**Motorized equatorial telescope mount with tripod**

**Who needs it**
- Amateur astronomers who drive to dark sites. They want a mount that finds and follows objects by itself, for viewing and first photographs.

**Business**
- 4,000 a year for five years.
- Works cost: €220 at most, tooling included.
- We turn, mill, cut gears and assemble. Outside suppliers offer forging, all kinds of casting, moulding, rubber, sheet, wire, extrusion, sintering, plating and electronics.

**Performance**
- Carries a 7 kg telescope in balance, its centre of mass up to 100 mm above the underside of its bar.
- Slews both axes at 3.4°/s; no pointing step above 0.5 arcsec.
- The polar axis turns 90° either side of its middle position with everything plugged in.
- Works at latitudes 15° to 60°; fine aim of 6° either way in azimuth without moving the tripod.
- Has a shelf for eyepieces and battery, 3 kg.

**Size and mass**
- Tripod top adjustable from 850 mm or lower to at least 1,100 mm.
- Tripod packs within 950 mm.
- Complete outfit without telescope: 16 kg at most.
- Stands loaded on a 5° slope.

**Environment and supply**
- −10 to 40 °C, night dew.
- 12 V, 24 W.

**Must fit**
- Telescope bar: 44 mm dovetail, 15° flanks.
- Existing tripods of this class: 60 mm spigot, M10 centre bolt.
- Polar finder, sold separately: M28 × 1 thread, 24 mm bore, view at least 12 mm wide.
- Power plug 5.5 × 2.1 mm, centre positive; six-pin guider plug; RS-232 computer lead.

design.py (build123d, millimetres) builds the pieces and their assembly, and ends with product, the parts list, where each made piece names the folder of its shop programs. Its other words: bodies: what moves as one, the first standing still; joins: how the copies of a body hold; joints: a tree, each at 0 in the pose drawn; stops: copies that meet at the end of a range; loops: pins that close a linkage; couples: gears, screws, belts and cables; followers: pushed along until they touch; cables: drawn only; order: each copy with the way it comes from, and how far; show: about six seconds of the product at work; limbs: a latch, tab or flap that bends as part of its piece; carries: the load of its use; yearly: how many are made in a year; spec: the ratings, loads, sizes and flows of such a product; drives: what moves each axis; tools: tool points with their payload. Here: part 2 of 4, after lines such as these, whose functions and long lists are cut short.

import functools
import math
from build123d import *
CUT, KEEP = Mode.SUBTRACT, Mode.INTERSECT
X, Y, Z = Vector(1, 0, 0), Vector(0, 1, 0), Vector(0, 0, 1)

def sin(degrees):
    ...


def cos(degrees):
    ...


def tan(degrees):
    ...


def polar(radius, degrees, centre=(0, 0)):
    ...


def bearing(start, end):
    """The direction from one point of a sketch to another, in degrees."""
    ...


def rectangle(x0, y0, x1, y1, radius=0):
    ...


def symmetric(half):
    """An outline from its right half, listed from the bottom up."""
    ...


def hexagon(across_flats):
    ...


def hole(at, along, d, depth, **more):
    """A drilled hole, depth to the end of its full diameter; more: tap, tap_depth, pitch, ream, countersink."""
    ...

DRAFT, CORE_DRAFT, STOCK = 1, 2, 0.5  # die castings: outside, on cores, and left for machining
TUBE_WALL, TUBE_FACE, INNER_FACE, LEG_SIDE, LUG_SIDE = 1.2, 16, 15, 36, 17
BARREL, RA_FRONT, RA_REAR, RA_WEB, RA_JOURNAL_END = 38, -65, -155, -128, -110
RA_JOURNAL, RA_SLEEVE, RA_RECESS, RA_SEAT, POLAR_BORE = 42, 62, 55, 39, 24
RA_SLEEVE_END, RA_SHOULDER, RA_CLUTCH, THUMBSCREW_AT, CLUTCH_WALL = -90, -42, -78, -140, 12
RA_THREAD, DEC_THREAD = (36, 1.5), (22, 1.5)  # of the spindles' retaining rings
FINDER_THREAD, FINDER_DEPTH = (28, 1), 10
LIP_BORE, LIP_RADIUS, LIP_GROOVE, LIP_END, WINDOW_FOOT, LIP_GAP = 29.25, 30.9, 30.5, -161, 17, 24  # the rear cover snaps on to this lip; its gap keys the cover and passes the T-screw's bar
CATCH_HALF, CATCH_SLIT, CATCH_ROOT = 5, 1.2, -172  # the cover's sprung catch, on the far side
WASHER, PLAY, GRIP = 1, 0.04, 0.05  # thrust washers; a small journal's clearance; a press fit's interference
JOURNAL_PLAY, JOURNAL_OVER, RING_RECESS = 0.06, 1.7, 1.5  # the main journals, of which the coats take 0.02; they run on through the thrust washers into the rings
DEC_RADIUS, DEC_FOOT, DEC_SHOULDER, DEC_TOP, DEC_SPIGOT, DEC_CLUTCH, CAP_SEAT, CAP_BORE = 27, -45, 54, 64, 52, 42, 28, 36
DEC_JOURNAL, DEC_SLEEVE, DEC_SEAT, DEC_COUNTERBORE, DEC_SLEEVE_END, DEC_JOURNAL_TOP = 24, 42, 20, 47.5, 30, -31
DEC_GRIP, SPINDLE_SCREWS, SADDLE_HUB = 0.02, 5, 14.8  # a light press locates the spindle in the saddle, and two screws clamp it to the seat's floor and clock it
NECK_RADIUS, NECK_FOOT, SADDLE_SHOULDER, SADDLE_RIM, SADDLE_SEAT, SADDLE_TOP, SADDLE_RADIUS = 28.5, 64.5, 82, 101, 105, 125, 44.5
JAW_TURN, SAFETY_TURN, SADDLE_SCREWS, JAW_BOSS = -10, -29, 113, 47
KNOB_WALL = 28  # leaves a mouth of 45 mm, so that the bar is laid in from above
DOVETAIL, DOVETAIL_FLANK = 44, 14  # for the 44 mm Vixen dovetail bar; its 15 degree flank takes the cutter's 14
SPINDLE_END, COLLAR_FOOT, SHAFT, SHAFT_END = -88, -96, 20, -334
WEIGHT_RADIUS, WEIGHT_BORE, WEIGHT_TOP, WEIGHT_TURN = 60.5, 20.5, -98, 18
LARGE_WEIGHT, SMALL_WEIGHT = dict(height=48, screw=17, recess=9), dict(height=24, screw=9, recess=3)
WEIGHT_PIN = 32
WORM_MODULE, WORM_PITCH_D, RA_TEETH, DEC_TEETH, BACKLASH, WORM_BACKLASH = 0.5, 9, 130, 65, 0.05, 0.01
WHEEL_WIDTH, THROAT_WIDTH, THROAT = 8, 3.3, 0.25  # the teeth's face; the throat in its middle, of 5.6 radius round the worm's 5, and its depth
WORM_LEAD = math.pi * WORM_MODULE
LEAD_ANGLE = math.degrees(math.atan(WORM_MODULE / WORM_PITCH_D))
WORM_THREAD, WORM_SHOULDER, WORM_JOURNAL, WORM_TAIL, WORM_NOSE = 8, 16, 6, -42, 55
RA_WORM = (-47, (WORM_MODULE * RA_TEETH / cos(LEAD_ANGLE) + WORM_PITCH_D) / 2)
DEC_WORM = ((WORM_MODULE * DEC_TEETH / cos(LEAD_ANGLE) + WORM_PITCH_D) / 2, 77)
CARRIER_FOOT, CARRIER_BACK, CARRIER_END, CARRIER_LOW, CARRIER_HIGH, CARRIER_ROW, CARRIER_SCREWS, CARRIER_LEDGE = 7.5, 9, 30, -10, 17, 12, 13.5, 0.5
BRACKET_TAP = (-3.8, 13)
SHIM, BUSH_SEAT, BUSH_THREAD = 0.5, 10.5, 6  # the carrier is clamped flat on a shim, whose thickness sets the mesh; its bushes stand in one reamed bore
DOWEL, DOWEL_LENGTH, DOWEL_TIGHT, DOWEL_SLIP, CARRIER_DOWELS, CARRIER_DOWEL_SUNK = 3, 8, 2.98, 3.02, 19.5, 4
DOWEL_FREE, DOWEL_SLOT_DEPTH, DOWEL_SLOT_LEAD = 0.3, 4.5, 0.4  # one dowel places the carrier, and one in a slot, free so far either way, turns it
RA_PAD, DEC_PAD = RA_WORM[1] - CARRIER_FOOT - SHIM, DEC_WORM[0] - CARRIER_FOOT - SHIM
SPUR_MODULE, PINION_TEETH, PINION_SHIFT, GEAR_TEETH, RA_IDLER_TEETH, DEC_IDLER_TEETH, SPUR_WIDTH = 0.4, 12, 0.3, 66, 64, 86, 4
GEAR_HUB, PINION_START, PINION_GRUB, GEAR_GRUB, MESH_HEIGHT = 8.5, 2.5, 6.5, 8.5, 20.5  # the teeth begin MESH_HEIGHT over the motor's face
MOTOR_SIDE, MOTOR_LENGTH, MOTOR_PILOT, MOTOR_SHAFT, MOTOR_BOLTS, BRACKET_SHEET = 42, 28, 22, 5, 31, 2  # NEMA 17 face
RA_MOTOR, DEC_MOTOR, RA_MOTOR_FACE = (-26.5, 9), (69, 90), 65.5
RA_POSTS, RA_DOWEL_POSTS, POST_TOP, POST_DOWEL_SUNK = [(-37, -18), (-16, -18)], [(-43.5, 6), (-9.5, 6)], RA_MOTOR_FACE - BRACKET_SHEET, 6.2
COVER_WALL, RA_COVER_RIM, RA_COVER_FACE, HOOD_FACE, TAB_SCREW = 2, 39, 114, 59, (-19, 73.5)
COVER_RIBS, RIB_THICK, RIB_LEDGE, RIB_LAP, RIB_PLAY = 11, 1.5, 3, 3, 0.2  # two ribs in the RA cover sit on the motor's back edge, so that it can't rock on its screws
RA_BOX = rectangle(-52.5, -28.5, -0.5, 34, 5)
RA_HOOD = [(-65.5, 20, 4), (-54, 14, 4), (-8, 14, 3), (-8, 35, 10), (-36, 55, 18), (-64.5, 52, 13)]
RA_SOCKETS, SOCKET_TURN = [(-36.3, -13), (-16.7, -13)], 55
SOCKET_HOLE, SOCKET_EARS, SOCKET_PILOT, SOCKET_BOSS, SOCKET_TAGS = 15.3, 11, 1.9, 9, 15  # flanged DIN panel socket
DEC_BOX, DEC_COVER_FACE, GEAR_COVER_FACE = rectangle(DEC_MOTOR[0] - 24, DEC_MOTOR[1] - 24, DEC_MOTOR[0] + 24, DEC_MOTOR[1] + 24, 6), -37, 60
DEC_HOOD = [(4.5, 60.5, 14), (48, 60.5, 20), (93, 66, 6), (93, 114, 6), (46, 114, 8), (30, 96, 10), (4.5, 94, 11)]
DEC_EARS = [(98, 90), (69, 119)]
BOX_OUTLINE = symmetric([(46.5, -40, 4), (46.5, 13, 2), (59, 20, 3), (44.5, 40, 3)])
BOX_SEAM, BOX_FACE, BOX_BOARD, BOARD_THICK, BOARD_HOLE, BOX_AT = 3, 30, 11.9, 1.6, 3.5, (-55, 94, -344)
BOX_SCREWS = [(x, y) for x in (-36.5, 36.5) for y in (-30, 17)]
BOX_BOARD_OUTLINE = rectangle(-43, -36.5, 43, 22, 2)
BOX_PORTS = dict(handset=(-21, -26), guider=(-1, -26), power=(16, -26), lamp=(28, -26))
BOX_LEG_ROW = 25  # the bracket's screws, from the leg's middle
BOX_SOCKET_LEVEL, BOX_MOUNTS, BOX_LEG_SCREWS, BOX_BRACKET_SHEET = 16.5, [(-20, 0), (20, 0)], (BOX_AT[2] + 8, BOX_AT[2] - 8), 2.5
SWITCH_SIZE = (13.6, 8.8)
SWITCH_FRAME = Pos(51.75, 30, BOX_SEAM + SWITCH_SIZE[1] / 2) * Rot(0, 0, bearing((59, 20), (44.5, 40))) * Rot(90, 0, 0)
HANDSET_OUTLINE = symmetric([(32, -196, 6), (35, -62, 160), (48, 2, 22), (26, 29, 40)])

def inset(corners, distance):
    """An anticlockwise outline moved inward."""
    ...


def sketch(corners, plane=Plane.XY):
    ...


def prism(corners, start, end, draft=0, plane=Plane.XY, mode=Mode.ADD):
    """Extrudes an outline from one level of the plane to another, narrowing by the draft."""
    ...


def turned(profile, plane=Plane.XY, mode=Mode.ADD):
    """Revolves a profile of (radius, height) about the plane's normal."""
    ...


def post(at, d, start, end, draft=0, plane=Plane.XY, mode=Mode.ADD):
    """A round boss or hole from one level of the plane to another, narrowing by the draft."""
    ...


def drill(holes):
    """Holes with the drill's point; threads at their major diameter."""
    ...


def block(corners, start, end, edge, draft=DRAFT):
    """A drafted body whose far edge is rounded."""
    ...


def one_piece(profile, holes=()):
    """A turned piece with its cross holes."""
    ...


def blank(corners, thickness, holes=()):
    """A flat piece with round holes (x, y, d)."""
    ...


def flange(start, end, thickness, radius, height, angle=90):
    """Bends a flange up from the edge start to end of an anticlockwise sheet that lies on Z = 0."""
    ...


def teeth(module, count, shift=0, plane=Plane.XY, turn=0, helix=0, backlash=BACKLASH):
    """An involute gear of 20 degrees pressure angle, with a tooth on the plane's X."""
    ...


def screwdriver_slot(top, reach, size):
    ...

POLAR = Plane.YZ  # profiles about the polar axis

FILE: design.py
def spindle_neck(journal, thread, face):
    """From a spindle's thread over its relief to the journal, which runs on past the thrust face."""
    end, relief = face - JOURNAL_OVER, thread[0] / 2 - 1.1
    return [(thread[0] / 2, end - 3), (relief, end - 3), (relief, end), (journal / 2 - 0.5, end), ((journal - JOURNAL_PLAY) / 2, end + 0.5)]


def ring_profile(outside, journal, thread, end, face):
    """A retaining ring, recessed for the journal's end."""
    return [(thread[0] / 2, end), (outside - 0.5, end), (outside, end + 0.5), (outside, face - 0.5), (outside - 0.5, face), (journal / 2 + 0.2, face), (journal / 2 + 0.2, face - RING_RECESS), (thread[0] / 2, face - RING_RECESS)]


RA_SPINDLE_END, RA_SPINDLE_NOSE, RA_RING_END = -148, -23, -145
RA_NECK, FINDER_END, FINDER_CORE = spindle_neck(RA_JOURNAL, RA_THREAD, RA_WEB), RA_SPINDLE_END + FINDER_DEPTH, FINDER_THREAD[0] - FINDER_THREAD[1]
RA_SPINDLE_PROFILE = [(FINDER_THREAD[0] / 2, RA_SPINDLE_END), (17, RA_SPINDLE_END), (RA_THREAD[0] / 2, RA_SPINDLE_END + 1), *RA_NECK, ((RA_JOURNAL - JOURNAL_PLAY) / 2, RA_SHOULDER),
                      ((RA_SEAT + GRIP) / 2, RA_SHOULDER), ((RA_SEAT + GRIP) / 2, RA_SPINDLE_NOSE - 1), (RA_SEAT / 2 - 0.4, RA_SPINDLE_NOSE), (POLAR_BORE / 2, RA_SPINDLE_NOSE),
                      (POLAR_BORE / 2, FINDER_END + 4), (FINDER_CORE / 2, FINDER_END + 4), (FINDER_CORE / 2, FINDER_END), (FINDER_THREAD[0] / 2, FINDER_END)]
RA_WHEEL_FACE = RA_WORM[0] + WHEEL_WIDTH / 2
RA_WHEEL_HUB = [(RA_JOURNAL / 2, RA_SLEEVE_END + 0.5), (RA_JOURNAL / 2 + 0.5, RA_SLEEVE_END), (RA_SLEEVE / 2 - 0.5, RA_SLEEVE_END), ((RA_SLEEVE - JOURNAL_PLAY) / 2, RA_SLEEVE_END + 0.5), ((RA_SLEEVE - JOURNAL_PLAY) / 2, RA_FRONT + WASHER),
                (33.7, RA_FRONT + WASHER), (33.7, RA_FRONT + 3.5), (30, RA_FRONT + 3.5), (30, RA_WHEEL_FACE), (RA_JOURNAL / 2 + 0.5, RA_WHEEL_FACE), (RA_JOURNAL / 2, RA_WHEEL_FACE - 0.5)]
RA_RING_PROFILE = ring_profile(24, RA_JOURNAL, RA_THREAD, RA_RING_END, RA_WEB - WASHER)
RA_GRUBS = (90, 210, 330)
RA_RING_HOLES = [hole((*polar(24, a), THUMBSCREW_AT), (-cos(a), -sin(a), 0), 3.3, 9, tap=4, tap_depth=8) for a in RA_GRUBS] + [hole((x, 0, RA_RING_END), Z, 3, 3) for x in (-21, 21)]
RA_CIRCLE_RADIUS, RA_CIRCLE_BACK, RA_CIRCLE_END, TICK_CUTTER, TICK_DEPTH = 29, -163, -171, 1.5, 0.15
# Damping grease between the retaining ring and the circle's bore takes the circle along, unless the thumbscrew in its groove holds it.
CIRCLE_BORE, CIRCLE_SLEEVE, CIRCLE_GRIP = 24.1, RA_RECESS / 2 - 0.05, 27.5  # radii
CIRCLE_GROOVE = (THUMBSCREW_AT - 2.2, THUMBSCREW_AT + 2.2, 26)  # from, to and floor
RA_CIRCLE_PROFILE = [(CIRCLE_BORE, RA_CIRCLE_END), (CIRCLE_GRIP - 0.5, RA_CIRCLE_END), (CIRCLE_GRIP, RA_CIRCLE_END + 1), (CIRCLE_GRIP, RA_CIRCLE_BACK), (RA_CIRCLE_RADIUS, RA_CIRCLE_BACK), (RA_CIRCLE_RADIUS, RA_REAR),
                     (CIRCLE_SLEEVE, RA_REAR), (CIRCLE_SLEEVE, -136.5), (CIRCLE_SLEEVE - 0.5, -136), (CIRCLE_BORE, -136)]
RA_TICKS = [(5 * k, 4 if k % 3 == 0 else 2) for k in range(72)]  # every 20 minutes, long on the hour
DEC_TICKS = [(5 * k, 4 if k % 2 == 0 else 2) for k in range(72)]  # every 5 degrees


def make_ra_spindle():
    return one_piece(RA_SPINDLE_PROFILE)


def worm_wheel(hub, count, middle):
    """Throated: tips, flanks and roots wrap the worm, and bear on it along a line."""
    twist = math.degrees(tan(LEAD_ANGLE) / (WORM_MODULE * count / 2))
    section = lambda z: teeth(WORM_MODULE, count, THROAT / WORM_MODULE * (z != 0), Plane.XY.offset(middle + z), z * twist, LEAD_ANGLE, WORM_BACKLASH)
    with BuildPart() as part:
        loft([section(side * THROAT_WIDTH / 2) for side in (-1, 0, 1)], clean=False)
        for side in (-1, 1):
            loft([section(side * width / 2) for width in (THROAT_WIDTH, WHEEL_WIDTH)], ruled=True, clean=False)
        post((0, 0), 2 * hub[0][0] + 2, middle - WHEEL_WIDTH, middle + WHEEL_WIDTH, mode=CUT)
        turned(hub)
    return part.part


def make_ra_wheel():
    return worm_wheel(RA_WHEEL_HUB, RA_TEETH, RA_WORM[0])


def make_ra_ring():
    return one_piece(RA_RING_PROFILE, RA_RING_HOLES)


def setting_circle(profile, radius, top, ticks, holes=(), grooves=()):
    with BuildPart() as part:
        turned(profile)
        for start, end, floor in grooves:
            turned(rectangle(floor, start, radius, end), mode=CUT)
        for length in sorted({length for _, length in ticks}):
            with Locations(*[(*polar(radius + TICK_CUTTER / 2 - TICK_DEPTH, angle), top - length / 2) for angle, own in ticks if own == length]):
                Cylinder(TICK_CUTTER / 2, length, mode=CUT)
        drill(holes)
    return part.part


def make_ra_circle():
    return setting_circle(RA_CIRCLE_PROFILE, RA_CIRCLE_RADIUS, RA_REAR, RA_TICKS, grooves=[CIRCLE_GROOVE])


def circle_window(mode=Mode.ADD):
    """The setting circle is read through it."""
    prism(rectangle(-26, 10, 26, 40), RA_REAR + 1, RA_CIRCLE_BACK, 3, mode=mode)


def catch_slits(mode=Mode.ADD):
    for y in (-CATCH_HALF - CATCH_SLIT, CATCH_HALF):
        prism(rectangle(28, y, 35, y + CATCH_SLIT), CATCH_ROOT, RA_REAR + 1, -3, mode=mode)


def make_rear_cover():
    """Two ribs key it to the housing's lip; the bead on its sprung catch drops into the lip's groove, and lets go at a pull of some 10 N."""
    rim, bore = RA_REAR - 0.2, LIP_RADIUS + 0.15
    with BuildPart() as bead:  # bead and ribs
        turned([(bore + 0.3, rim - 0.3), (bore, rim - 0.3), (LIP_GROOVE, rim - 1.6), (LIP_GROOVE, RA_REAR - 2.5), (bore, RA_REAR - 4), (bore + 0.3, RA_REAR - 4)])
        prism(rectangle(0, 1.2 - CATCH_HALF, 40, CATCH_HALF - 1.2), rim, LIP_END, DRAFT, mode=KEEP)
    with BuildPart() as part:
        turned([(0, -215), (24.5, -215, 6), (29.7, -174.5), (30.9, -174), (32.5, RA_CIRCLE_BACK), (32.7, rim), (bore, rim), (bore - 0.06, LIP_END - 0.5), (30.3, RA_CIRCLE_BACK - 0.5), (28.9, -173), (27.5, -175.5), (22.7, -213, 4), (0, -213)])
        add(bead.part)
        for side in (-1, 1):
            prism([(side * x, y) for x, y in ((LIP_GAP / 2, -29), (LIP_GAP / 2, -27), (LIP_GAP / 2 - 1.6, -27.6), (LIP_GAP / 2 - 1.6, -29.6))][::side], -168, rim - 0.5, DRAFT / 2)
        circle_window(CUT)
        catch_slits(CUT)
    return part.part


# ---- Declination housing
def dowel_hole(at, along, sunk):
    return hole(at, along, DOWEL - 0.15, sunk + 0.6, ream=DOWEL_TIGHT)


DEC_HOUSING_HOLES = [hole((RA_WORM[0] + CARRIER_ROW, y, RA_PAD), -Z, 3.3, 11, tap=4, tap_depth=9.2) for y in (-CARRIER_SCREWS, CARRIER_SCREWS)]
DEC_HOUSING_HOLES += [hole((x, -POST_TOP, z), Y, 3.3, 12, tap=4, tap_depth=10) for x, z in RA_POSTS]
DEC_HOUSING_HOLES += [dowel_hole((RA_WORM[0] + CARRIER_ROW, y, RA_PAD), -Z, CARRIER_DOWEL_SUNK) for y in (-CARRIER_DOWELS, CARRIER_DOWELS)]
DEC_HOUSING_HOLES += [dowel_hole((x, -POST_TOP, z), Y, POST_DOWEL_SUNK) for x, z in RA_DOWEL_POSTS]
DEC_HOUSING_HOLES += [hole((0, DEC_SLEEVE / 2 + CLUTCH_WALL, DEC_CLUTCH), -Y, 6.8, CLUTCH_WALL + 2, tap=8, tap_depth=10.5)]
CARRIER_SLOT = (RA_WORM[0] + CARRIER_LOW - 0.5, RA_WORM[0] + CARRIER_HIGH + 0.5)
WHEEL_ROOM, FOOT_LINE = 34.3, DEC_FOOT + 3
DEC_CORE = [(0, DEC_TOP + 1), (DEC_COUNTERBORE / 2 - 0.3, DEC_TOP + 1), (DEC_COUNTERBORE / 2 - 0.8, DEC_SHOULDER + STOCK), (DEC_SLEEVE / 2 + 0.7, DEC_SHOULDER + STOCK), (DEC_SLEEVE / 2 - 0.3, DEC_SHOULDER - 1.2),
            (DEC_SLEEVE / 2 - 1.6, DEC_JOURNAL_TOP, 1.5), (DEC_JOURNAL / 2 + 0.8, DEC_JOURNAL_TOP), (DEC_JOURNAL / 2 - 0.3, DEC_JOURNAL_TOP - 1.5), (DEC_JOURNAL / 2 - 0.9, DEC_FOOT - 1), (0, DEC_FOOT - 1)]


def dec_housing_pocket():
    """Round the spindle's seat, but for the bosses of the carrier's screws."""
    with BuildPart() as part:
        turned([(23.3, RA_SHOULDER - 1), (34, RA_SHOULDER - 1), (33, -6, 1), (24.3, -6, 1)], POLAR)
        prism([(RA_SHOULDER - 2, -35), (0, -25.9), (0, 25.9), (RA_SHOULDER - 2, 35)], -40, 40, mode=KEEP)
        prism([(RA_SHOULDER - 2, -40), (0, -40), (0, RA_PAD - 5), (RA_SHOULDER - 2, RA_PAD - 3.8)], -40, 40, plane=Plane.XZ, mode=KEEP)
        post((0, 0), 2 * DEC_RADIUS - 7, -40, 40, mode=CUT)
        prism(rectangle(-CARRIER_SCREWS - 4.6, 5, CARRIER_SCREWS + 4.6, 40), -4, RA_SHOULDER - 2, 1.5, POLAR, CUT)
    return part.part


def dec_housing_trough():
    """Cored from above, under and behind the worm carrier, but for a rib under the middle of its foot."""
    with BuildPart() as part:
        prism([(-38.8, -8.7, 1.5), (-30.7, -8.7, 1), (-30.7, -14.5, 1), (-18, -14.5), (-18, 14.5), (-30.7, 14.5, 1), (-30.7, 8.7, 1), (-38.8, 8.7, 1.5)], 22.4, DEC_TOP + 1, -CORE_DRAFT)
        post((0, 0), 2 * DEC_RADIUS + 1.6, 22, DEC_TOP + 2, DRAFT, mode=CUT)
        prism(rectangle(-42, -2.8, -30.5, 2.8, 1), 22, RA_PAD + STOCK, CORE_DRAFT, mode=CUT)
    return part.part


def dec_housing_casting():
    rim = RA_FRONT + 0.5
    with BuildPart() as barrel:
        turned([(0, rim), (BARREL, rim), (BARREL, 5), (0, 5)], POLAR)
        prism([(rim - 1, -42), (-46, -BARREL), (4.2, -DEC_RADIUS - 0.6), (4.8, 0), (4.2, DEC_RADIUS + 0.6), (-46, BARREL), (rim - 1, 42)], -40, 40, mode=KEEP)
    with BuildPart() as part:
        add(barrel.part)
        turned([(0, DEC_FOOT - STOCK), (DEC_RADIUS, DEC_FOOT - STOCK), (DEC_RADIUS, FOOT_LINE - 0.5), (DEC_RADIUS - 0.4, FOOT_LINE), (DEC_RADIUS, FOOT_LINE + 0.5), (DEC_RADIUS, DEC_TOP), (0, DEC_TOP)])
        for side in (-1, 1):
            prism(rectangle(CARRIER_SLOT[0] - 1, 14, CARRIER_SLOT[1] + 1, RA_PAD + STOCK + 0.6, 1), 0, side * CARRIER_END, DRAFT, Plane.XZ)
        for at, d in [(at, 9.3) for at in RA_POSTS] + [(at, 8) for at in RA_DOWEL_POSTS]:
            post(at, d, 29, POST_TOP + STOCK, DRAFT, Plane.XZ)
        post((DEC_CLUTCH, 0), 16.5, 22, DEC_SLEEVE / 2 + CLUTCH_WALL, 2, Plane.ZX)
        post((DEC_CLUTCH, 0), 6.4, 35, 18, 2.5, Plane.ZX, CUT)
        turned([(0, 15), (20.5, 15), (20.5, CAP_SEAT), (0, CAP_SEAT)], POLAR)
        prism(rectangle(CARRIER_SLOT[0], -45, CARRIER_SLOT[1], 45), RA_PAD + STOCK, 45, -CORE_DRAFT, mode=CUT)
        # rooms
        turned([(0, rim - 1), (WHEEL_ROOM + 0.5, rim - 1), (WHEEL_ROOM - 0.2, RA_SHOULDER + 1, 0.5), (24.3, RA_SHOULDER + 1), (23.8, RA_SHOULDER - STOCK), (RA_SEAT / 2 - 0.3, RA_SHOULDER - STOCK), (RA_SEAT / 2 - 1.3, -5), (0, -5)], POLAR, CUT)
        add(dec_housing_pocket(), mode=CUT)
        add(dec_housing_trough(), mode=CUT)
        turned([(0, CAP_SEAT + 1), (CAP_BORE / 2 + 0.03, CAP_SEAT + 1), (CAP_BORE / 2 - 0.7, 5), (0, 5)], POLAR, CUT)
        turned(DEC_CORE, mode=CUT)
        turned([(16.5, DEC_FOOT - 1), (23, DEC_FOOT - 1), (22.4, DEC_FOOT + 9.5, 1), (17.1, DEC_FOOT + 9.5, 1)], mode=CUT)
    return part.part


def make_dec_housing():
    with BuildPart() as part:
        add(dec_housing_casting())
        turned([(0, -70), (26.5, -70), (26.5, RA_SHOULDER), (RA_SEAT / 2 + 0.5, RA_SHOULDER), (RA_SEAT / 2, RA_SHOULDER + 0.5), (RA_SEAT / 2, RA_SPINDLE_NOSE + 2), (0, RA_SPINDLE_NOSE + 2)], POLAR, CUT)
        turned([(0, 70), (DEC_COUNTERBORE / 2, 70), (DEC_COUNTERBORE / 2, DEC_SHOULDER), (DEC_SLEEVE / 2, DEC_SHOULDER), (DEC_SLEEVE / 2, DEC_SLEEVE_END - 2), (DEC_JOURNAL / 2, DEC_SLEEVE_END - 2),
                (DEC_JOURNAL / 2, DEC_FOOT), (30, DEC_FOOT), (30, DEC_FOOT - 2), (0, DEC_FOOT - 2)], mode=CUT)
        turned([(DEC_SPIGOT / 2, DEC_SHOULDER), (30, DEC_SHOULDER), (30, 70), (DEC_SPIGOT / 2, 70)], mode=CUT)
        prism(rectangle(CARRIER_SLOT[0], -45, CARRIER_SLOT[1], 45), RA_PAD, 45, mode=CUT)
        prism(rectangle(-60, -40, 0, 40), POST_TOP, POST_TOP + 1, plane=Plane.XZ, mode=CUT)
        drill(DEC_HOUSING_HOLES)
    return part.part


def make_front_cap():
    return one_piece([(16, -6.5), (17.5, -6.5), (CAP_BORE / 2 + 0.12, -3), (CAP_BORE / 2 + 0.12, 0), (21, 0), (20.9, 3, 1.2), (12, 5, 30), (0, 5), (0, 2.8), (11.8, 2.8, 28), (15.8, 1.9, 1)])


# Pieces on the declination axis
DEC_RING_END, DEC_SPINDLE_TOP, SIGHT_HOLE, SHAFT_THREAD = -58, 97, 14, 14
DEC_NECK, DEC_STEP = spindle_neck(DEC_JOURNAL, DEC_THREAD, DEC_FOOT), SADDLE_SHOULDER - 0.3
DEC_SPINDLE_PROFILE = [(0, SPINDLE_END), (9.5, SPINDLE_END), (10, SPINDLE_END + 0.5), (10, DEC_RING_END - 3), (DEC_THREAD[0] / 2, DEC_RING_END - 2), *DEC_NECK, ((DEC_JOURNAL - JOURNAL_PLAY) / 2, DEC_STEP),
                       ((DEC_SEAT + DEC_GRIP) / 2, DEC_STEP), ((DEC_SEAT + DEC_GRIP) / 2, DEC_SPINDLE_TOP - 1), (DEC_SEAT / 2 - 0.4, DEC_SPINDLE_TOP), (0, DEC_SPINDLE_TOP)]
DEC_SPINDLE_HOLES = [hole((0, 0, SPINDLE_END), Z, 12, 28, tap=SHAFT_THREAD, tap_depth=24), hole((DEC_JOURNAL / 2, 0, 0), -X, SIGHT_HOLE, DEC_JOURNAL + 1)]
DEC_SPINDLE_HOLES += [hole((x, 0, DEC_SPINDLE_TOP), -Z, 4.2, 15.5, tap=5, tap_depth=13.7) for x in (-SPINDLE_SCREWS, SPINDLE_SCREWS)]
DEC_WHEEL_FACE = DEC_WORM[1] + WHEEL_WIDTH / 2
DEC_WHEEL_HUB = [(DEC_JOURNAL / 2, DEC_SLEEVE_END + 0.5), (DEC_JOURNAL / 2 + 0.5, DEC_SLEEVE_END), (DEC_SLEEVE / 2 - 0.5, DEC_SLEEVE_END), ((DEC_SLEEVE - JOURNAL_PLAY) / 2, DEC_SLEEVE_END + 0.5), ((DEC_SLEEVE - JOURNAL_PLAY) / 2, DEC_SHOULDER + WASHER),
                 (23.3, DEC_SHOULDER + WASHER), (23.3, DEC_SHOULDER + 3.5), (15, DEC_SHOULDER + 3.5), (15, DEC_WHEEL_FACE), (DEC_JOURNAL / 2 + 0.5, DEC_WHEEL_FACE), (DEC_JOURNAL / 2, DEC_WHEEL_FACE - 0.5)]
DEC_RING_PROFILE = ring_profile(18, DEC_JOURNAL, DEC_THREAD, DEC_RING_END, DEC_FOOT - WASHER)
DEC_GRUBS, DEC_GRUB_AT = (90, 270), -53
DEC_RING_HOLES = [hole((*polar(18, a), DEC_GRUB_AT), (-cos(a), -sin(a), 0), 3.3, 10, tap=4, tap_depth=9) for a in DEC_GRUBS] + [hole((x, 0, DEC_RING_END), Z, 3, 3) for x in (-14.5, 14.5)]
DEC_CIRCLE_RADIUS, DEC_CIRCLE_GRUB = 32.5, 57.5
DEC_CIRCLE_PROFILE = [(DEC_SPIGOT / 2 + 0.05, DEC_SHOULDER), (DEC_CIRCLE_RADIUS - 0.5, DEC_SHOULDER), (DEC_CIRCLE_RADIUS, DEC_SHOULDER + 0.5), (DEC_CIRCLE_RADIUS, DEC_TOP), (DEC_SPIGOT / 2 + 0.05, DEC_TOP)]
DEC_CIRCLE_HOLES = [hole((0, DEC_CIRCLE_RADIUS, DEC_CIRCLE_GRUB), -Y, 2.5, 9, tap=3, tap_depth=8)]


def make_dec_spindle():
    return one_piece(DEC_SPINDLE_PROFILE, DEC_SPINDLE_HOLES)


def make_dec_wheel():
    return worm_wheel(DEC_WHEEL_HUB, DEC_TEETH, DEC_WORM[1])


def make_dec_ring():
    return one_piece(DEC_RING_PROFILE, DEC_RING_HOLES)


def make_dec_circle():
    return setting_circle(DEC_CIRCLE_PROFILE, DEC_CIRCLE_RADIUS, DEC_TOP, DEC_TICKS, DEC_CIRCLE_HOLES)


JAWS = Plane.XY.rotated((0, 0, JAW_TURN))  # X toward the fixed jaw
KNOB_WAY, SAFETY_WAY = Vector(polar(1, 180 + JAW_TURN)), Vector(polar(1, 180 + JAW_TURN + SAFETY_TURN))
PAD_TOP = DEC_WORM[1] + CARRIER_HIGH + 1
SADDLE_HOLES = [hole((DEC_PAD, y, DEC_WORM[1] + CARRIER_ROW), -X, 3.3, 11, tap=4, tap_depth=9.2) for y in (-CARRIER_SCREWS, CARRIER_SCREWS)]
SADDLE_HOLES += [dowel_hole((DEC_PAD, y, DEC_WORM[1] + CARRIER_ROW), -X, CARRIER_DOWEL_SUNK) for y in (-CARRIER_DOWELS, CARRIER_DOWELS)]
SADDLE_HOLES += [hole((*polar(side * SPINDLE_SCREWS, JAW_TURN), SADDLE_RIM), -Z, 5.3, 6) for side in (-1, 1)]
SADDLE_HOLES += [hole(KNOB_WAY * (JAW_BOSS - 0.2) + Z * SADDLE_SCREWS, -KNOB_WAY, 6.8, 15, tap=8, tap_depth=13), hole(SAFETY_WAY * (SADDLE_RADIUS - 0.2) + Z * SADDLE_SCREWS, -SAFETY_WAY, 5, 11, tap=6, tap_depth=9.5)]
JAW_LIP = DOVETAIL / 2 - (SADDLE_TOP - SADDLE_SEAT) * tan(DOVETAIL_FLANK)


def saddle_casting():
    """X toward the worm."""
    pad = DEC_PAD + STOCK
    with BuildPart() as neck:
        turned([(0, NECK_FOOT), (NECK_RADIUS - 0.4, NECK_FOOT), (NECK_RADIUS, 85.5), (NECK_RADIUS + 0.8, 86), (NECK_RADIUS + 1, PAD_TOP + 1), (0, PAD_TOP + 1)])
        prism(rectangle(1, -CARRIER_END, 20, CARRIER_END, 3), PAD_TOP + 1, NECK_FOOT, DRAFT)
        turned([(0, 66), (4, 66, 3), (4.5, 86), (0, 86)], Plane.XY.shift_origin(KNOB_WAY * (NECK_RADIUS - 3.5)))
        prism([(pad - 0.2, NECK_FOOT - 1), (50, NECK_FOOT - 1), (50, PAD_TOP + 2), (pad + 0.35, PAD_TOP + 2)], -40, 40, plane=Plane.XZ, mode=CUT)
    with BuildPart() as part:
        turned([(0, PAD_TOP + 0.5), (NECK_RADIUS + 5, PAD_TOP + 0.5), (SADDLE_RADIUS, SADDLE_RIM), (SADDLE_RADIUS - 0.4, SADDLE_TOP, 1), (38.3, SADDLE_TOP, 1), (37.6, SADDLE_SEAT - 1, 2), (32, SADDLE_RIM, 2), (0, SADDLE_RIM)])
        add(neck.part)
        prism(rectangle(-JAW_BOSS, -9, -41, 9, 1.5), SADDLE_RIM, SADDLE_TOP, DRAFT, JAWS)  # the jaw behind this boss keeps an even wall where it would swell to 11
        prism(rectangle(-KNOB_WALL, -60, JAW_LIP - 1.2, 60), SADDLE_SEAT + STOCK, SADDLE_TOP + 1, -CORE_DRAFT, JAWS, CUT)
        # the wheel's room
        turned([(0, NECK_FOOT - 1), (18.6, NECK_FOOT - 1), (18, SADDLE_SHOULDER - STOCK), (DEC_SEAT / 2 - 0.3, SADDLE_SHOULDER - STOCK), (DEC_SEAT / 2 - 0.8, DEC_SPINDLE_TOP - 0.3), (0, DEC_SPINDLE_TOP - 0.3)], mode=CUT)
        with BuildPart(mode=Mode.PRIVATE) as lightening:
            turned([(SADDLE_HUB, NECK_FOOT - 1), (25, NECK_FOOT - 1), (24, DEC_SPINDLE_TOP + 1, 1), (SADDLE_HUB + 0.7, DEC_SPINDLE_TOP + 1, 1)])
            prism([(6, -15), (7.8, -17.5), (7.8, -40), (40, -40), (40, 40), (7.8, 40), (7.8, 17.5), (6, 15)], DEC_SPINDLE_TOP + 2, NECK_FOOT - 2, 1.5, mode=CUT)
        add(lightening.part, mode=CUT)
    return part.part


def make_saddle():
    with BuildPart() as part:
        add(saddle_casting())
        turned([(0, NECK_FOOT), (17.9, NECK_FOOT), (17.9, SADDLE_SHOULDER), (DEC_SEAT / 2 + 0.5, SADDLE_SHOULDER), (DEC_SEAT / 2, SADDLE_SHOULDER + 0.5), (DEC_SEAT / 2, DEC_SPINDLE_TOP), (0, DEC_SPINDLE_TOP)], mode=CUT)
        prism(rectangle(DEC_PAD, NECK_FOOT - 1, 50, PAD_TOP), -40, 40, plane=Plane.XZ, mode=CUT)
        prism([(-KNOB_WALL, SADDLE_SEAT), (DOVETAIL / 2, SADDLE_SEAT), (JAW_LIP - tan(DOVETAIL_FLANK), SADDLE_TOP + 1), (-KNOB_WALL, SADDLE_TOP + 1)], -60, 60, plane=Plane(JAWS.location * Plane.XZ.location), mode=CUT)
        drill(SADDLE_HOLES)
    return part.part


# ---- Counterweights
def make_shaft_collar():
    top = DEC_FOOT - 0.6
    with BuildPart() as part:
        turned([(7.1, SPINDLE_END), (7.5, COLLAR_FOOT), (15.8, COLLAR_FOOT, 1.5), (DEC_RADIUS - 0.4, -64, 8), (DEC_RADIUS, top), (23, top), (22.3, -61, 2), (18.2, -65, 3), (12.6, SPINDLE_END, 1)])
        for k in range(6):
            loft([sketch([(floor, -wide / 2), (30, -wide), (30, wide), (floor, wide / 2)], Plane.XY.rotated((0, 0, 60 * k)).offset(z)) for z, floor, wide in ((-68, 21.3, 4.5), (-93, 17, 5.1))], ruled=True, mode=CUT)
    return part.part


SHAFT_PROFILE = [(0, SHAFT_END), (9.5, SHAFT_END), (SHAFT / 2, SHAFT_END + 0.5), (SHAFT / 2, COLLAR_FOOT), (SHAFT_THREAD / 2, COLLAR_FOOT), (SHAFT_THREAD / 2, SPINDLE_END + 18.5), (5.5, SPINDLE_END + 20), (0, SPINDLE_END + 20)]
SHAFT_HOLES = [hole((0, 0, SHAFT_END), Z, 6.8, 17, tap=8, tap_depth=14)]
END_STOP_PROFILE = [(0, -5), (11.5, -5), (12.5, -4), (12.5, -1), (11.5, 0), (3.1, 0), (3.1, 2.5), (4, 2.5), (4, 10.3), (3.3, 11), (0, 11)]
WEIGHT_PIN_PROFILE = [(0, 0), (2.8, 0), (3.3, 0.5), (3.3, WEIGHT_PIN - 0.5), (2.8, WEIGHT_PIN), (0, WEIGHT_PIN)]
WEIGHT_GROOVE = (1.5, 59)  # width, and radius at its floor


def make_counterweight_shaft():
    return one_piece(SHAFT_PROFILE, SHAFT_HOLES)


def make_end_stop():
    return one_piece(END_STOP_PROFILE)


def weight_casting(height, screw, recess):
    """Z = 0 on top."""
    foot = WEIGHT_RADIUS - height * tan(DRAFT)
    return one_piece([(0, 0), (WEIGHT_RADIUS, 0), (foot, -height, 2.5), (50, -height, 1), (48, recess - height, 2), (22, recess - height, 2), (20, -height, 1), (0, -height)])


def weight_holes(screw):
    return [hole((WEIGHT_RADIUS - screw * tan(DRAFT), 0, -screw), -X, 6.8, WEIGHT_RADIUS - 6, tap=8, tap_depth=21)]


def weight(height, screw, recess):
    with BuildPart() as part:
        add(weight_casting(height, screw, recess))
        post((0, 0), WEIGHT_BORE, 1, -height - 1, mode=CUT)
        turned(rectangle(WEIGHT_GROOVE[1], -(height + WEIGHT_GROOVE[0]) / 2, 62, -(height - WEIGHT_GROOVE[0]) / 2), mode=CUT)
        drill(weight_holes(screw))
    return part.part


def make_large_weight():
    return weight(**LARGE_WEIGHT)


def make_small_weight():
    return weight(**SMALL_WEIGHT)


def make_weight_pin():
    return one_piece(WEIGHT_PIN_PROFILE)


# ---- Clutches: Z out from the wheel's sleeve
PAD_LENGTH, CLUTCH_HEX, CLUTCH_HEAD, CLUTCH_TOP, LEVER_TOP = 3.5, 10, 15, 21, 25
CLUTCH_PAD_PROFILE = [(0, 0), (3, 0), (3.35, 0.35), (3.35, PAD_LENGTH - 0.35), (3, PAD_LENGTH), (0, PAD_LENGTH)]
CLUTCH_SCREW_PROFILE = [(0, PAD_LENGTH), (3.2, PAD_LENGTH), (4, PAD_LENGTH + 0.8), (4, CLUTCH_HEAD - 2.5), (3.1, CLUTCH_HEAD - 2.5), (3.1, CLUTCH_HEAD), (0, CLUTCH_HEAD)]
CLUTCH_SCREW_HOLES = [hole((0, 0, CLUTCH_TOP), -Z, 2.5, 7, tap=3, tap_depth=5.5)]


def make_clutch_pad():
    return one_piece(CLUTCH_PAD_PROFILE)


def make_clutch_screw():
    with BuildPart() as part:
        turned(CLUTCH_SCREW_PROFILE)
        prism(hexagon(CLUTCH_HEX), CLUTCH_HEAD, CLUTCH_TOP)
        drill(CLUTCH_SCREW_HOLES)
    return part.part


def make_clutch_lever():
    foot = CLUTCH_HEAD - 0.5
    arm = [(0, -6), (22, -3.6, 40), (39, -4.6, 3), (39, 4.6, 3), (22, 3.6, 40), (0, 6)]
    with BuildPart() as part:
        turned([(0, foot), (8.3, foot), (8.1, LEVER_TOP, 1.5), (0, LEVER_TOP)])
        prism(arm, foot, LEVER_TOP - 0.3, DRAFT)
        for x in (33, 35.5):
            for side in (-1, 1):
                post((x, side * 4.1), 1.4, foot, LEVER_TOP - 1, DRAFT)
        prism([(10, -2.6, 0.6), (22, -1.5), (36.5, -2.2, 1), (36.5, 2.2, 1), (22, 1.5), (10, 2.6, 0.6)], foot, LEVER_TOP - 2.6, DRAFT, mode=CUT)
        prism(hexagon(CLUTCH_HEX + 0.15), foot, CLUTCH_TOP, DRAFT / 2, mode=CUT)
        turned([(0, foot), (1.7, foot), (1.7, LEVER_TOP - 1.66), (3.36, LEVER_TOP), (0, LEVER_TOP)], mode=CUT)
    return part.part


CARRIER_HOLES = [hole((0, 0, CARRIER_END), -Z, BUSH_SEAT - 0.3, 2 * CARRIER_END + 2, ream=BUSH_SEAT), hole((*BRACKET_TAP, CARRIER_END), -Z, 2.5, 6.5, tap=3, tap_depth=5.5)]
CARRIER_HOLES += [hole((0, 0, side * CARRIER_END), -side * Z, 11, BUSH_THREAD + 2, tap=12, pitch=1, tap_depth=BUSH_THREAD + 0.5) for side in (-1, 1)]
CARRIER_HOLES += [hole((-CARRIER_FOOT, CARRIER_ROW, -CARRIER_DOWELS), X, DOWEL - 0.15, CARRIER_FOOT + 2, ream=DOWEL_SLIP, countersink=3.8)]
DOWEL_SLOT = [(CARRIER_ROW + y, CARRIER_DOWELS + z, r) for y, z, r in rectangle(-DOWEL_SLIP / 2, -DOWEL_SLIP / 2 - DOWEL_FREE, DOWEL_SLIP / 2, DOWEL_SLIP / 2 + DOWEL_FREE, DOWEL_SLIP / 2)]

SHIM_OUTLINE = symmetric([(18, 7.5, 1), (18, CARRIER_LOW), (CARRIER_END, CARRIER_LOW), (CARRIER_END, CARRIER_HIGH)])
SHIM_HOLES = [(side * x, CARRIER_ROW, d) for side in (-1, 1) for x, d in ((CARRIER_SCREWS, 4.5), (CARRIER_DOWELS, DOWEL + 0.2))]


def carrier_rooms(mode=Mode.ADD):
    """For the worm, and for the wheel's rim."""
    prism(rectangle(-6.5, -WORM_SHOULDER, 6.5, WORM_SHOULDER, 1.5), -CARRIER_FOOT - STOCK, 6.2, 2.5, Plane.YZ, mode)
    prism(rectangle(CARRIER_LOW - 2, -14, -5, 14, 1), -CARRIER_FOOT - STOCK, -4.8, 5, Plane.YZ, mode)


def worm_carrier_casting():
    """X away from the wheel, Y toward the row of screws."""
    foot = -CARRIER_FOOT - STOCK
    with BuildPart() as part:
        prism([(foot, CARRIER_LOW), (CARRIER_BACK, CARRIER_LOW + 0.4, 3), (CARRIER_BACK, 8.1, 2), (CARRIER_LEDGE, 8.4), (CARRIER_LEDGE, CARRIER_HIGH - 0.3, 1), (foot, CARRIER_HIGH)], -CARRIER_END, CARRIER_END)
        carrier_rooms(CUT)
        for side in (-1, 1):
            post((CARRIER_ROW, side * CARRIER_SCREWS), 5.3, foot, CARRIER_LEDGE, 2.5, Plane.YZ, CUT)
            post((0, 0), BUSH_SEAT - 0.5, side * CARRIER_END, side * 13, 2.5, mode=CUT)
    return part.part


def make_worm_carrier():
    with BuildPart() as part:
        add(worm_carrier_casting())
        prism(rectangle(-20, -40, 20, 40), -CARRIER_FOOT, -CARRIER_FOOT - 1, plane=Plane.YZ, mode=CUT)
        prism(DOWEL_SLOT, -CARRIER_FOOT, DOWEL_SLOT_DEPTH - CARRIER_FOOT, plane=Plane.YZ, mode=CUT)
        prism(inset(DOWEL_SLOT, -DOWEL_SLOT_LEAD), -CARRIER_FOOT, DOWEL_SLOT_LEAD - CARRIER_FOOT, 45, Plane.YZ, CUT)
        drill(CARRIER_HOLES)
    return part.part


def make_mesh_shim():
    return blank(SHIM_OUTLINE, SHIM, SHIM_HOLES)


WORM_TIP, WORM_ROOT, WORM_END = WORM_PITCH_D / 2 + WORM_MODULE, WORM_PITCH_D / 2 - 1.25 * WORM_MODULE, (WORM_JOURNAL - PLAY) / 2
WORM_GROOVE = WORM_LEAD / 2 - 2 * 1.25 * WORM_MODULE * tan(20)  # its width at the root
WORM_HALF = [(WORM_TIP, WORM_THREAD - 1.3), (3.8, WORM_THREAD), (3.8, WORM_SHOULDER), (WORM_END, WORM_SHOULDER)]
WORM_PROFILE = [(0, WORM_TAIL), (2.5, WORM_TAIL), (WORM_END, WORM_TAIL + 0.5), *[(r, -z) for r, z in reversed(WORM_HALF)], *WORM_HALF, (WORM_END, WORM_NOSE - 0.5), (2.5, WORM_NOSE), (0, WORM_NOSE)]
WORM_FLAT, WORM_FLATS = 2.4, ((42, WORM_NOSE + 1), (WORM_TAIL - 1, -34))


def make_worm():
    """Single start, right hand; a groove faces -X at Z = 0."""
    first = -5.5 * WORM_LEAD
    flank = lambda r: WORM_GROOVE / 2 + (r - WORM_ROOT) * tan(20)
    with BuildPart() as groove:
        with BuildLine() as path:
            Helix(WORM_LEAD, WORM_LEAD, WORM_PITCH_D / 2)
        sweep(sketch([(r, side * flank(r)) for r, side in ((WORM_ROOT, -1), (WORM_TIP + 0.2, -1), (WORM_TIP + 0.2, 1), (WORM_ROOT, 1))], Plane.XZ), path.line, is_frenet=True)
    with BuildPart() as part:
        turned(WORM_PROFILE)
        for turn in range(11):
            add(Pos(0, 0, first + turn * WORM_LEAD) * groove.part, mode=CUT, clean=False)
        for start, end in WORM_FLATS:
            prism(rectangle(WORM_FLAT, -4, 4, 4), start, end, mode=CUT)
    return part.part


BUSH_START, BUSH_TOP, SLEEVE_TOP, BUSH_SLOT = WORM_SHOULDER + 0.03, CARRIER_END + 2.5, 40.5, (1.5, 1.5)
BUSH_SHOULDER, BUSH_RELIEF = CARRIER_END - BUSH_THREAD, CARRIER_END - 1.5
BUSH_PILOT = [(3, BUSH_START + 0.35), (3.2, BUSH_START), (BUSH_SEAT / 2 - 0.4, BUSH_START), (BUSH_SEAT / 2 - 0.01, BUSH_START + 0.7), (BUSH_SEAT / 2 - 0.01, BUSH_SHOULDER), (6, BUSH_SHOULDER + 0.7)]
WORM_BUSH_PROFILE = [*BUSH_PILOT, (6, BUSH_RELIEF), (5.3, BUSH_RELIEF), (5.3, CARRIER_END), (7, CARRIER_END), (7, BUSH_TOP - 0.4), (6.6, BUSH_TOP), (3, BUSH_TOP)]
WORM_SLEEVE_PROFILE = [*BUSH_PILOT, (6, SLEEVE_TOP - 0.8), (5.2, SLEEVE_TOP), (3, SLEEVE_TOP)]


def make_worm_bush():
    with BuildPart() as part:
        turned(WORM_BUSH_PROFILE)
        screwdriver_slot(BUSH_TOP, 8, BUSH_SLOT)
    return part.part


def make_worm_sleeve():
    """Sets the worm's end float."""
    with BuildPart() as part:
        turned(WORM_SLEEVE_PROFILE)
        screwdriver_slot(SLEEVE_TOP, 8, BUSH_SLOT)
    return part.part


GEAR_HUB_PROFILE = [(3, 0), (6.5, 0), (6.5, SPUR_WIDTH + GEAR_HUB - 0.4), (6.1, SPUR_WIDTH + GEAR_HUB), (3, SPUR_WIDTH + GEAR_HUB)]
GEAR_HOLES = [hole((6.5, 0, GEAR_GRUB), -X, 2.5, 5.5, tap=3, tap_depth=4.7)]
PINION_HUB_PROFILE = [(MOTOR_SHAFT / 2, PINION_START), (5.5, PINION_START), (5.5, 10), (3.3, 13.5), (1.9, 13.5), (1.9, MESH_HEIGHT), (0, MESH_HEIGHT), (0, 10 + 2.5 / tan(59)), (MOTOR_SHAFT / 2, 10)]
PINION_HOLES = [hole((5.5, 0, PINION_GRUB), -X, 2.5, 4.9, tap=3, tap_depth=4.1)]
STUD, STUD_HEAD, STUD_GROOVE = 4, 5.6, MESH_HEIGHT + SPUR_WIDTH + 0.1  # its tail is riveted flush into a countersink
STUD_PROFILE = [(0, 0), (STUD_HEAD / 2, 0), (STUD / 2, (STUD_HEAD - STUD) / 2), (STUD / 2, BRACKET_SHEET), (3.5, BRACKET_SHEET), (3.5, MESH_HEIGHT), ((STUD - PLAY) / 2, MESH_HEIGHT), ((STUD - PLAY) / 2, STUD_GROOVE),
                (1.6, STUD_GROOVE), (1.6, STUD_GROOVE + 0.7), ((STUD - PLAY) / 2, STUD_GROOVE + 0.7), ((STUD - PLAY) / 2, STUD_GROOVE + 1.4), (1.7, STUD_GROOVE + 1.7), (0, STUD_GROOVE + 1.7)]


def make_worm_gear():
    with BuildPart() as part:
        extrude(teeth(SPUR_MODULE, GEAR_TEETH), SPUR_WIDTH, dir=Z)
        post((0, 0), WORM_JOURNAL, 0, SPUR_WIDTH, mode=CUT)
        turned(GEAR_HUB_PROFILE)
        drill(GEAR_HOLES)
    return part.part


def idler(count):
    with BuildPart() as part:
        extrude(teeth(SPUR_MODULE, count), SPUR_WIDTH, dir=Z)
        post((0, 0), STUD, 0, SPUR_WIDTH, mode=CUT)
    return part.part


def make_ra_idler():
    return idler(RA_IDLER_TEETH)


def make_dec_idler():
    return idler(DEC_IDLER_TEETH)


def make_pinion():
    """From the motor's face."""
    with BuildPart() as part:
        turned(PINION_HUB_PROFILE)
        extrude(teeth(SPUR_MODULE, PINION_TEETH, PINION_SHIFT, Plane.XY.offset(MESH_HEIGHT)), SPUR_WIDTH, dir=Z)
        drill(PINION_HOLES)
    return part.part


def make_idler_stud():
    return one_piece(STUD_PROFILE)


def gear_train(worm, worm_turn, motor, count):
    """Where the idler stands, and how far it and the pinion are turned to mesh with the worm's gear."""
    near, far, span = SPUR_MODULE * (GEAR_TEETH + count) / 2, SPUR_MODULE * ((PINION_TEETH + count) / 2 + PINION_SHIFT), math.dist(worm, motor)
    swing = math.degrees(math.acos((near**2 + span**2 - far**2) / (2 * near * span)))
    at = polar(near, bearing(worm, motor) + swing * (1 if worm_turn else -1), worm)
    meshed = lambda line, turn, driver, driven: line + 180 + 180 / driven + (line - turn) * driver / driven
    idler_turn = meshed(bearing(worm, at), worm_turn, GEAR_TEETH, count)
    return at, idler_turn, meshed(bearing(at, motor), idler_turn, count, PINION_TEETH)


def motor_bolts(centre):
    return [(centre[0] + x * MOTOR_BOLTS / 2, centre[1] + y * MOTOR_BOLTS / 2) for x in (-1, 1) for y in (-1, 1)]


RA_IDLER, RA_IDLER_TURN, RA_PINION_TURN = gear_train(RA_WORM, 90, RA_MOTOR, RA_IDLER_TEETH)
DEC_IDLER, DEC_IDLER_TURN, DEC_PINION_TURN = gear_train(DEC_WORM, 0, DEC_MOTOR, DEC_IDLER_TEETH)
DEC_BRACKET_SCREW = (DEC_WORM[0] + BRACKET_TAP[0], DEC_WORM[1] + BRACKET_TAP[1])
TAB_BEND, TAB_HEIGHT, TAB_ANGLE, TAB_SPAN = 1.5, 14.5, 90 + DRAFT, (-23, -13.5)
COVER_HALF = (RA_BOX[1][0] - RA_BOX[0][0]) / 2
cover_side = lambda z: COVER_HALF - (z - RA_COVER_RIM) * tan(DRAFT)  # from the motor's axis to the cover's side
TAB_INSET = COVER_WALL + 0.05  # from the cover's outside to the tabs
TAB_ROOT = cover_side(POST_TOP) - TAB_INSET - (TAB_BEND + BRACKET_SHEET) * tan(TAB_ANGLE / 2)
RA_BRACKET = [(RA_MOTOR[0] + x, *rest) for x, *rest in symmetric([(TAB_ROOT, TAB_SPAN[0]), (TAB_ROOT, TAB_SPAN[1]), (TAB_ROOT - 1.5, TAB_SPAN[1]), (TAB_ROOT - 1.5, TAB_SPAN[1] + 2.2), (21.5, TAB_SPAN[1] + 2.2), (21.5, 30, 2)])]
RA_BRACKET_HOLES = [(*RA_MOTOR, MOTOR_PILOT + 0.15), *[(*at, 3.4) for at in motor_bolts(RA_MOTOR)], *[(*at, 4.5) for at in RA_POSTS]]
RA_BRACKET_DRILLED = [hole((*RA_IDLER, BRACKET_SHEET), -Z, 3.8, 4, ream=STUD, countersink=STUD_HEAD)]
RA_BRACKET_DRILLED += [hole((*RA_DOWEL_POSTS[0], 0), Z, DOWEL - 0.15, 4, ream=DOWEL_SLIP)]
RA_BRACKET_SLOT = [(RA_DOWEL_POSTS[1][0] + x, RA_DOWEL_POSTS[1][1] + y, r) for x, y, r in rectangle(-2, -DOWEL / 2 - 0.04, 2, DOWEL / 2 + 0.04, 1)]  # one dowel places the bracket, and one in this slot turns it
RA_BRACKET_DRILLED += [hole((RA_MOTOR[0] + side * (cover_side(TAB_SCREW[1]) - TAB_INSET), TAB_SCREW[0], TAB_SCREW[1] - POST_TOP), (-side * cos(DRAFT), 0, -sin(DRAFT)), 2.5, 4.5, tap=3, tap_depth=3.5) for side in (-1, 1)]
DEC_BRACKET = [(*DEC_HOOD[0][:2], 21), *DEC_HOOD[1:3], (93, 82, 3), (102.5, 86, 4), (102.5, 94, 4), (93, 98, 3), DEC_HOOD[3], (77, 114, 3), (73, 123.5, 4), (65, 123.5, 4), (61, 114, 3), *DEC_HOOD[4:]]
DEC_BRACKET_HOLES = [(*DEC_MOTOR, MOTOR_PILOT + 0.15), (*DEC_WORM, 12.15), *[(*at, 3.4) for at in [*motor_bolts(DEC_MOTOR), DEC_BRACKET_SCREW, *DEC_EARS]]]
DEC_BRACKET_DRILLED = [hole((*DEC_IDLER, 0), Z, 3.8, 4, ream=STUD, countersink=STUD_HEAD)]


def make_ra_bracket():
    with BuildPart() as part:
        add(blank(RA_BRACKET, BRACKET_SHEET, RA_BRACKET_HOLES))
        for start, end in (RA_BRACKET[:2], RA_BRACKET[-2:]):
            flange(start, end, BRACKET_SHEET, TAB_BEND, TAB_HEIGHT, TAB_ANGLE)
        prism(RA_BRACKET_SLOT, 0, BRACKET_SHEET, mode=CUT)
        drill(RA_BRACKET_DRILLED)
    return part.part


def make_dec_bracket():
    with BuildPart() as part:
        add(blank(DEC_BRACKET, BRACKET_SHEET, DEC_BRACKET_HOLES))
        drill(DEC_BRACKET_DRILLED)
    return part.part


def room(corners, start, end, edge, wall=COVER_WALL):
    """What is taken out of such a body to leave its wall."""
    return block(inset(corners, wall), start, end - math.copysign(wall, end - start), edge)


def socket_seat(plane, bosses=True):
    """The hole and the two screw bosses of a flanged DIN socket, in a wall whose outside is the plane."""
    for side in (-1, 1):
        if bosses:
            post((side * SOCKET_EARS, 0), 5.6, -1, -SOCKET_BOSS, DRAFT, plane)
        post((side * SOCKET_EARS, 0), SOCKET_PILOT, 0.2, -SOCKET_BOSS - 0.2, DRAFT, plane, CUT)
    post((0, 0), SOCKET_HOLE, 1, -COVER_WALL - 0.2, plane=plane, mode=CUT)


RA_SOCKET_FRAMES = [Pos(*at, RA_COVER_FACE) * Rot(0, 0, SOCKET_TURN) for at in RA_SOCKETS]
DEC_SOCKET_FRAME = Pos(DEC_MOTOR[0], DEC_MOTOR[1] - 3, DEC_COVER_FACE) * Rot(0, 180, 0) * Rot(0, 0, 90)
TAB_FRAMES = [Pos(RA_MOTOR[0] + side * cover_side(TAB_SCREW[1]), *TAB_SCREW) * Rot(0, side * (90 - DRAFT), 0) for side in (-1, 1)]


def cover_rib():
    """Notched for the motor's back edge; a ramp leads the motor in."""
    edge, back = RA_MOTOR[1] + MOTOR_SIDE / 2, RA_MOTOR_FACE + MOTOR_LENGTH
    notch = [(-RIB_LEDGE, 0), (-RIB_LEDGE, -3 * RIB_LAP), (COVER_WALL, -3 * RIB_LAP), (RIB_PLAY + RIB_LAP * tan(DRAFT), -RIB_LAP), (RIB_PLAY, 0)]
    with BuildPart() as part:
        prism(rectangle(-RIB_THICK / 2, edge - RIB_LEDGE, RIB_THICK / 2, edge + COVER_WALL), RA_COVER_FACE - COVER_WALL / 2, back - 3 * RIB_LAP, DRAFT / 2)
        prism([(edge + y, back + z) for y, z in notch], -RIB_THICK, RIB_THICK, plane=Plane.YZ, mode=CUT)
    return part.part


def make_ra_cover():
    with BuildPart() as part:
        add(block(RA_BOX, RA_COVER_RIM, RA_COVER_FACE, 2.5))
        add(block(RA_HOOD, RA_COVER_RIM, HOOD_FACE, 2.4))
        add(room(RA_BOX, RA_COVER_RIM, RA_COVER_FACE, 0.8), mode=CUT)
        add(room(RA_HOOD, RA_COVER_RIM, HOOD_FACE, 0.5, 1.6), mode=CUT)
        for frame in RA_SOCKET_FRAMES:
            socket_seat(Plane(frame))
        for side in (-1, 1):
            post(TAB_SCREW, 3.4, RA_MOTOR[0] + side * 22, RA_MOTOR[0] + side * 28, plane=Plane.YZ, mode=CUT)
            add(Pos(RA_MOTOR[0] + side * COVER_RIBS, 0) * cover_rib())
    return part.part


def cover_ears(start, end, bore):
    for at, toward in zip(DEC_EARS, (180, 270)):
        prism([(-3.6, -3.6, 3.6), (8, -3.6), (8, 3.6), (-3.6, 3.6, 3.6)], start, end, DRAFT, Plane.XY.shift_origin(at).rotated((0, 0, toward)))
        post(at, bore, start, end, mode=CUT)


def make_dec_cover():
    with BuildPart() as part:
        add(block(DEC_BOX, CARRIER_END, DEC_COVER_FACE, 2.5))
        cover_ears(CARRIER_END, CARRIER_END - 9, 2.3)
        add(room(DEC_BOX, CARRIER_END, DEC_COVER_FACE, 0.8), mode=CUT)
        socket_seat(Plane(DEC_SOCKET_FRAME))
    return part.part


def make_gear_cover():
    rim = CARRIER_END + BRACKET_SHEET
    with BuildPart() as part:
        add(block(DEC_HOOD, rim, GEAR_COVER_FACE, 2.5))
        cover_ears(rim, rim + 2.5, 3.2)
        add(room(DEC_HOOD, rim, GEAR_COVER_FACE, 0.8, 1.6), mode=CUT)
    return part.part


# ---- Control box
BOX_SOCKET_FRAME = Pos(0, BOX_OUTLINE[3][1] - (BOX_SOCKET_LEVEL - BOX_SEAM) * tan(DRAFT), BOX_SOCKET_LEVEL) * Rot(DRAFT - 90, 0, 0)
PORT_SIZES = dict(handset=(16.2, 16.5), guider=(13.2, 16.5), power=(9, 11))
JACK_PEGS, JACK_PEG_HOLE, UPRIGHT_PEGS, LYING_PEGS = dict(RJ45=11.43, RJ12=10.16), 3.25, -1.8, 7.7  # the modular jacks' standard pegs: apart; their holes; from an upright jack's middle; behind a lying one's mouth
BOX_JACKS = {kind: (BOX_PORTS[name][0], BOX_PORTS[name][1] + UPRIGHT_PEGS) for kind, name in (("RJ45", "handset"), ("RJ12", "guider"))}


def peg_holes(jacks):
    return [(x + side * JACK_PEGS[kind] / 2, y, JACK_PEG_HOLE) for kind, (x, y) in jacks.items() for side in (-1, 1)]


def front_boss(at, face, board, outside, bore):
    """Takes a screw that comes through the board, or that screw's insert."""
    post(at, outside, face - 1, board + BOARD_THICK, DRAFT / 2)
    post(at, bore, board + BOARD_THICK, min(face - COVER_WALL, board + 12.5), mode=CUT)


def back_boss(at, board):
    """Carries the board, and sinks the screw's head."""
    post(at, 10, 1, board, DRAFT)
    post(at, 6.6, 0, board - 2, DRAFT, mode=CUT)
    post(at, 3.2, 0, board, mode=CUT)


def switch_notch(mode=Mode.ADD):
    """Open to the seam, where the back shuts it."""
    wide, high = (size / 2 for size in SWITCH_SIZE)
    level = Plane(SWITCH_FRAME * Rot(-90, 0, 0))
    loft([sketch(rectangle(-half, -out, half, COVER_WALL + 2), level.offset(z)) for z, half, out in ((-high, wide + 0.2, 1.5), (high, wide, 0.8))], ruled=True, mode=mode)


def make_box_front():
    with BuildPart() as part:
        add(block(BOX_OUTLINE, BOX_SEAM, BOX_FACE, 1.5))
        add(room(BOX_OUTLINE, BOX_SEAM, BOX_FACE, 0.25), mode=CUT)
        for at in BOX_SCREWS:
            front_boss(at, BOX_FACE, BOX_BOARD, 6.4, 2.3)
        for name, (wide, high) in PORT_SIZES.items():
            x, y = BOX_PORTS[name]
            prism(rectangle(x - wide / 2 - 0.3, y - high / 2 - 0.3, x + wide / 2 + 0.3, y + high / 2 + 0.3, 0.3), BOX_FACE, BOX_FACE - COVER_WALL, -DRAFT, mode=CUT)
        post(BOX_PORTS["lamp"], 3.3, BOX_FACE, BOX_FACE - COVER_WALL, mode=CUT)
        for x in (-SOCKET_EARS, SOCKET_EARS):  # ribs for the socket's screws
            prism(rectangle(x - 2.3, BOX_OUTLINE[3][1] - SOCKET_BOSS + 0.2, x + 2.3, BOX_OUTLINE[3][1] - 1.5, 0.5), BOX_FACE - 1.5, BOX_SOCKET_LEVEL - 2.5, DRAFT)
        socket_seat(Plane(BOX_SOCKET_FRAME), bosses=False)
        switch_notch(CUT)
    return part.part


def make_box_back():
    with BuildPart() as part:
        add(block(BOX_OUTLINE, BOX_SEAM, 0, 1))
        prism(inset(BOX_OUTLINE, COVER_WALL + 0.15), BOX_SEAM, BOX_SEAM + 2, 3)
        prism(inset(BOX_OUTLINE, COVER_WALL + 1.5), BOX_SEAM + 2, COVER_WALL, 3, mode=CUT)
        prism(rectangle(-7.5, -SWITCH_SIZE[1] / 2, 7.5, 0), 0, -6, plane=Plane(SWITCH_FRAME), mode=CUT)
        for at in BOX_SCREWS:
            back_boss(at, BOX_BOARD)
        for at in BOX_MOUNTS:
            post(at, 7.6, 1, 11, DRAFT)
            post(at, 2.8, 0, 11, mode=CUT)
    return part.part


def make_controller_board():
    return blank(BOX_BOARD_OUTLINE, BOARD_THICK, [(*at, BOARD_HOLE) for at in BOX_SCREWS] + peg_holes(BOX_JACKS))


BOX_BRACKET_PATH = [(-TUBE_FACE, 17), (-TUBE_FACE, 44), (BOX_AT[0], 44), (BOX_AT[0], BOX_AT[1] + 28)]  # its face on leg and box
BOX_BRACKET_SPAN, BOX_BRACKET_BEND = (BOX_AT[2] - 13, BOX_AT[2] + 13), 2.5


def make_box_bracket():
    """In the leg's frame."""
    (leg, start), (_, web), (box, _), (_, end) = BOX_BRACKET_PATH
    t, r = BOX_BRACKET_SHEET, BOX_BRACKET_BEND
    with BuildPart() as part:
        prism([(leg, start), (leg, web, r + t), (box, web, r), (box, end), (box - t, end), (box - t, web - t, r + t), (leg - t, web - t, r), (leg - t, start)], *BOX_BRACKET_SPAN)
        for y, z in [(BOX_LEG_ROW, z) for z in BOX_LEG_SCREWS] + [(BOX_AT[1] + x, BOX_AT[2] + y) for x, y in BOX_MOUNTS]:
            post((y, z), 3.8, 0, box - 5, plane=Plane.YZ, mode=CUT)
    return part.part


# ---- Handset
HANDSET_END, JACK_AT, JACK_HEIGHT, JACK_DEPTH, JACK_WIDTHS = HANDSET_OUTLINE[0][1], 10, 13.5, 18, dict(RJ45=15.3, RJ12=13.2)
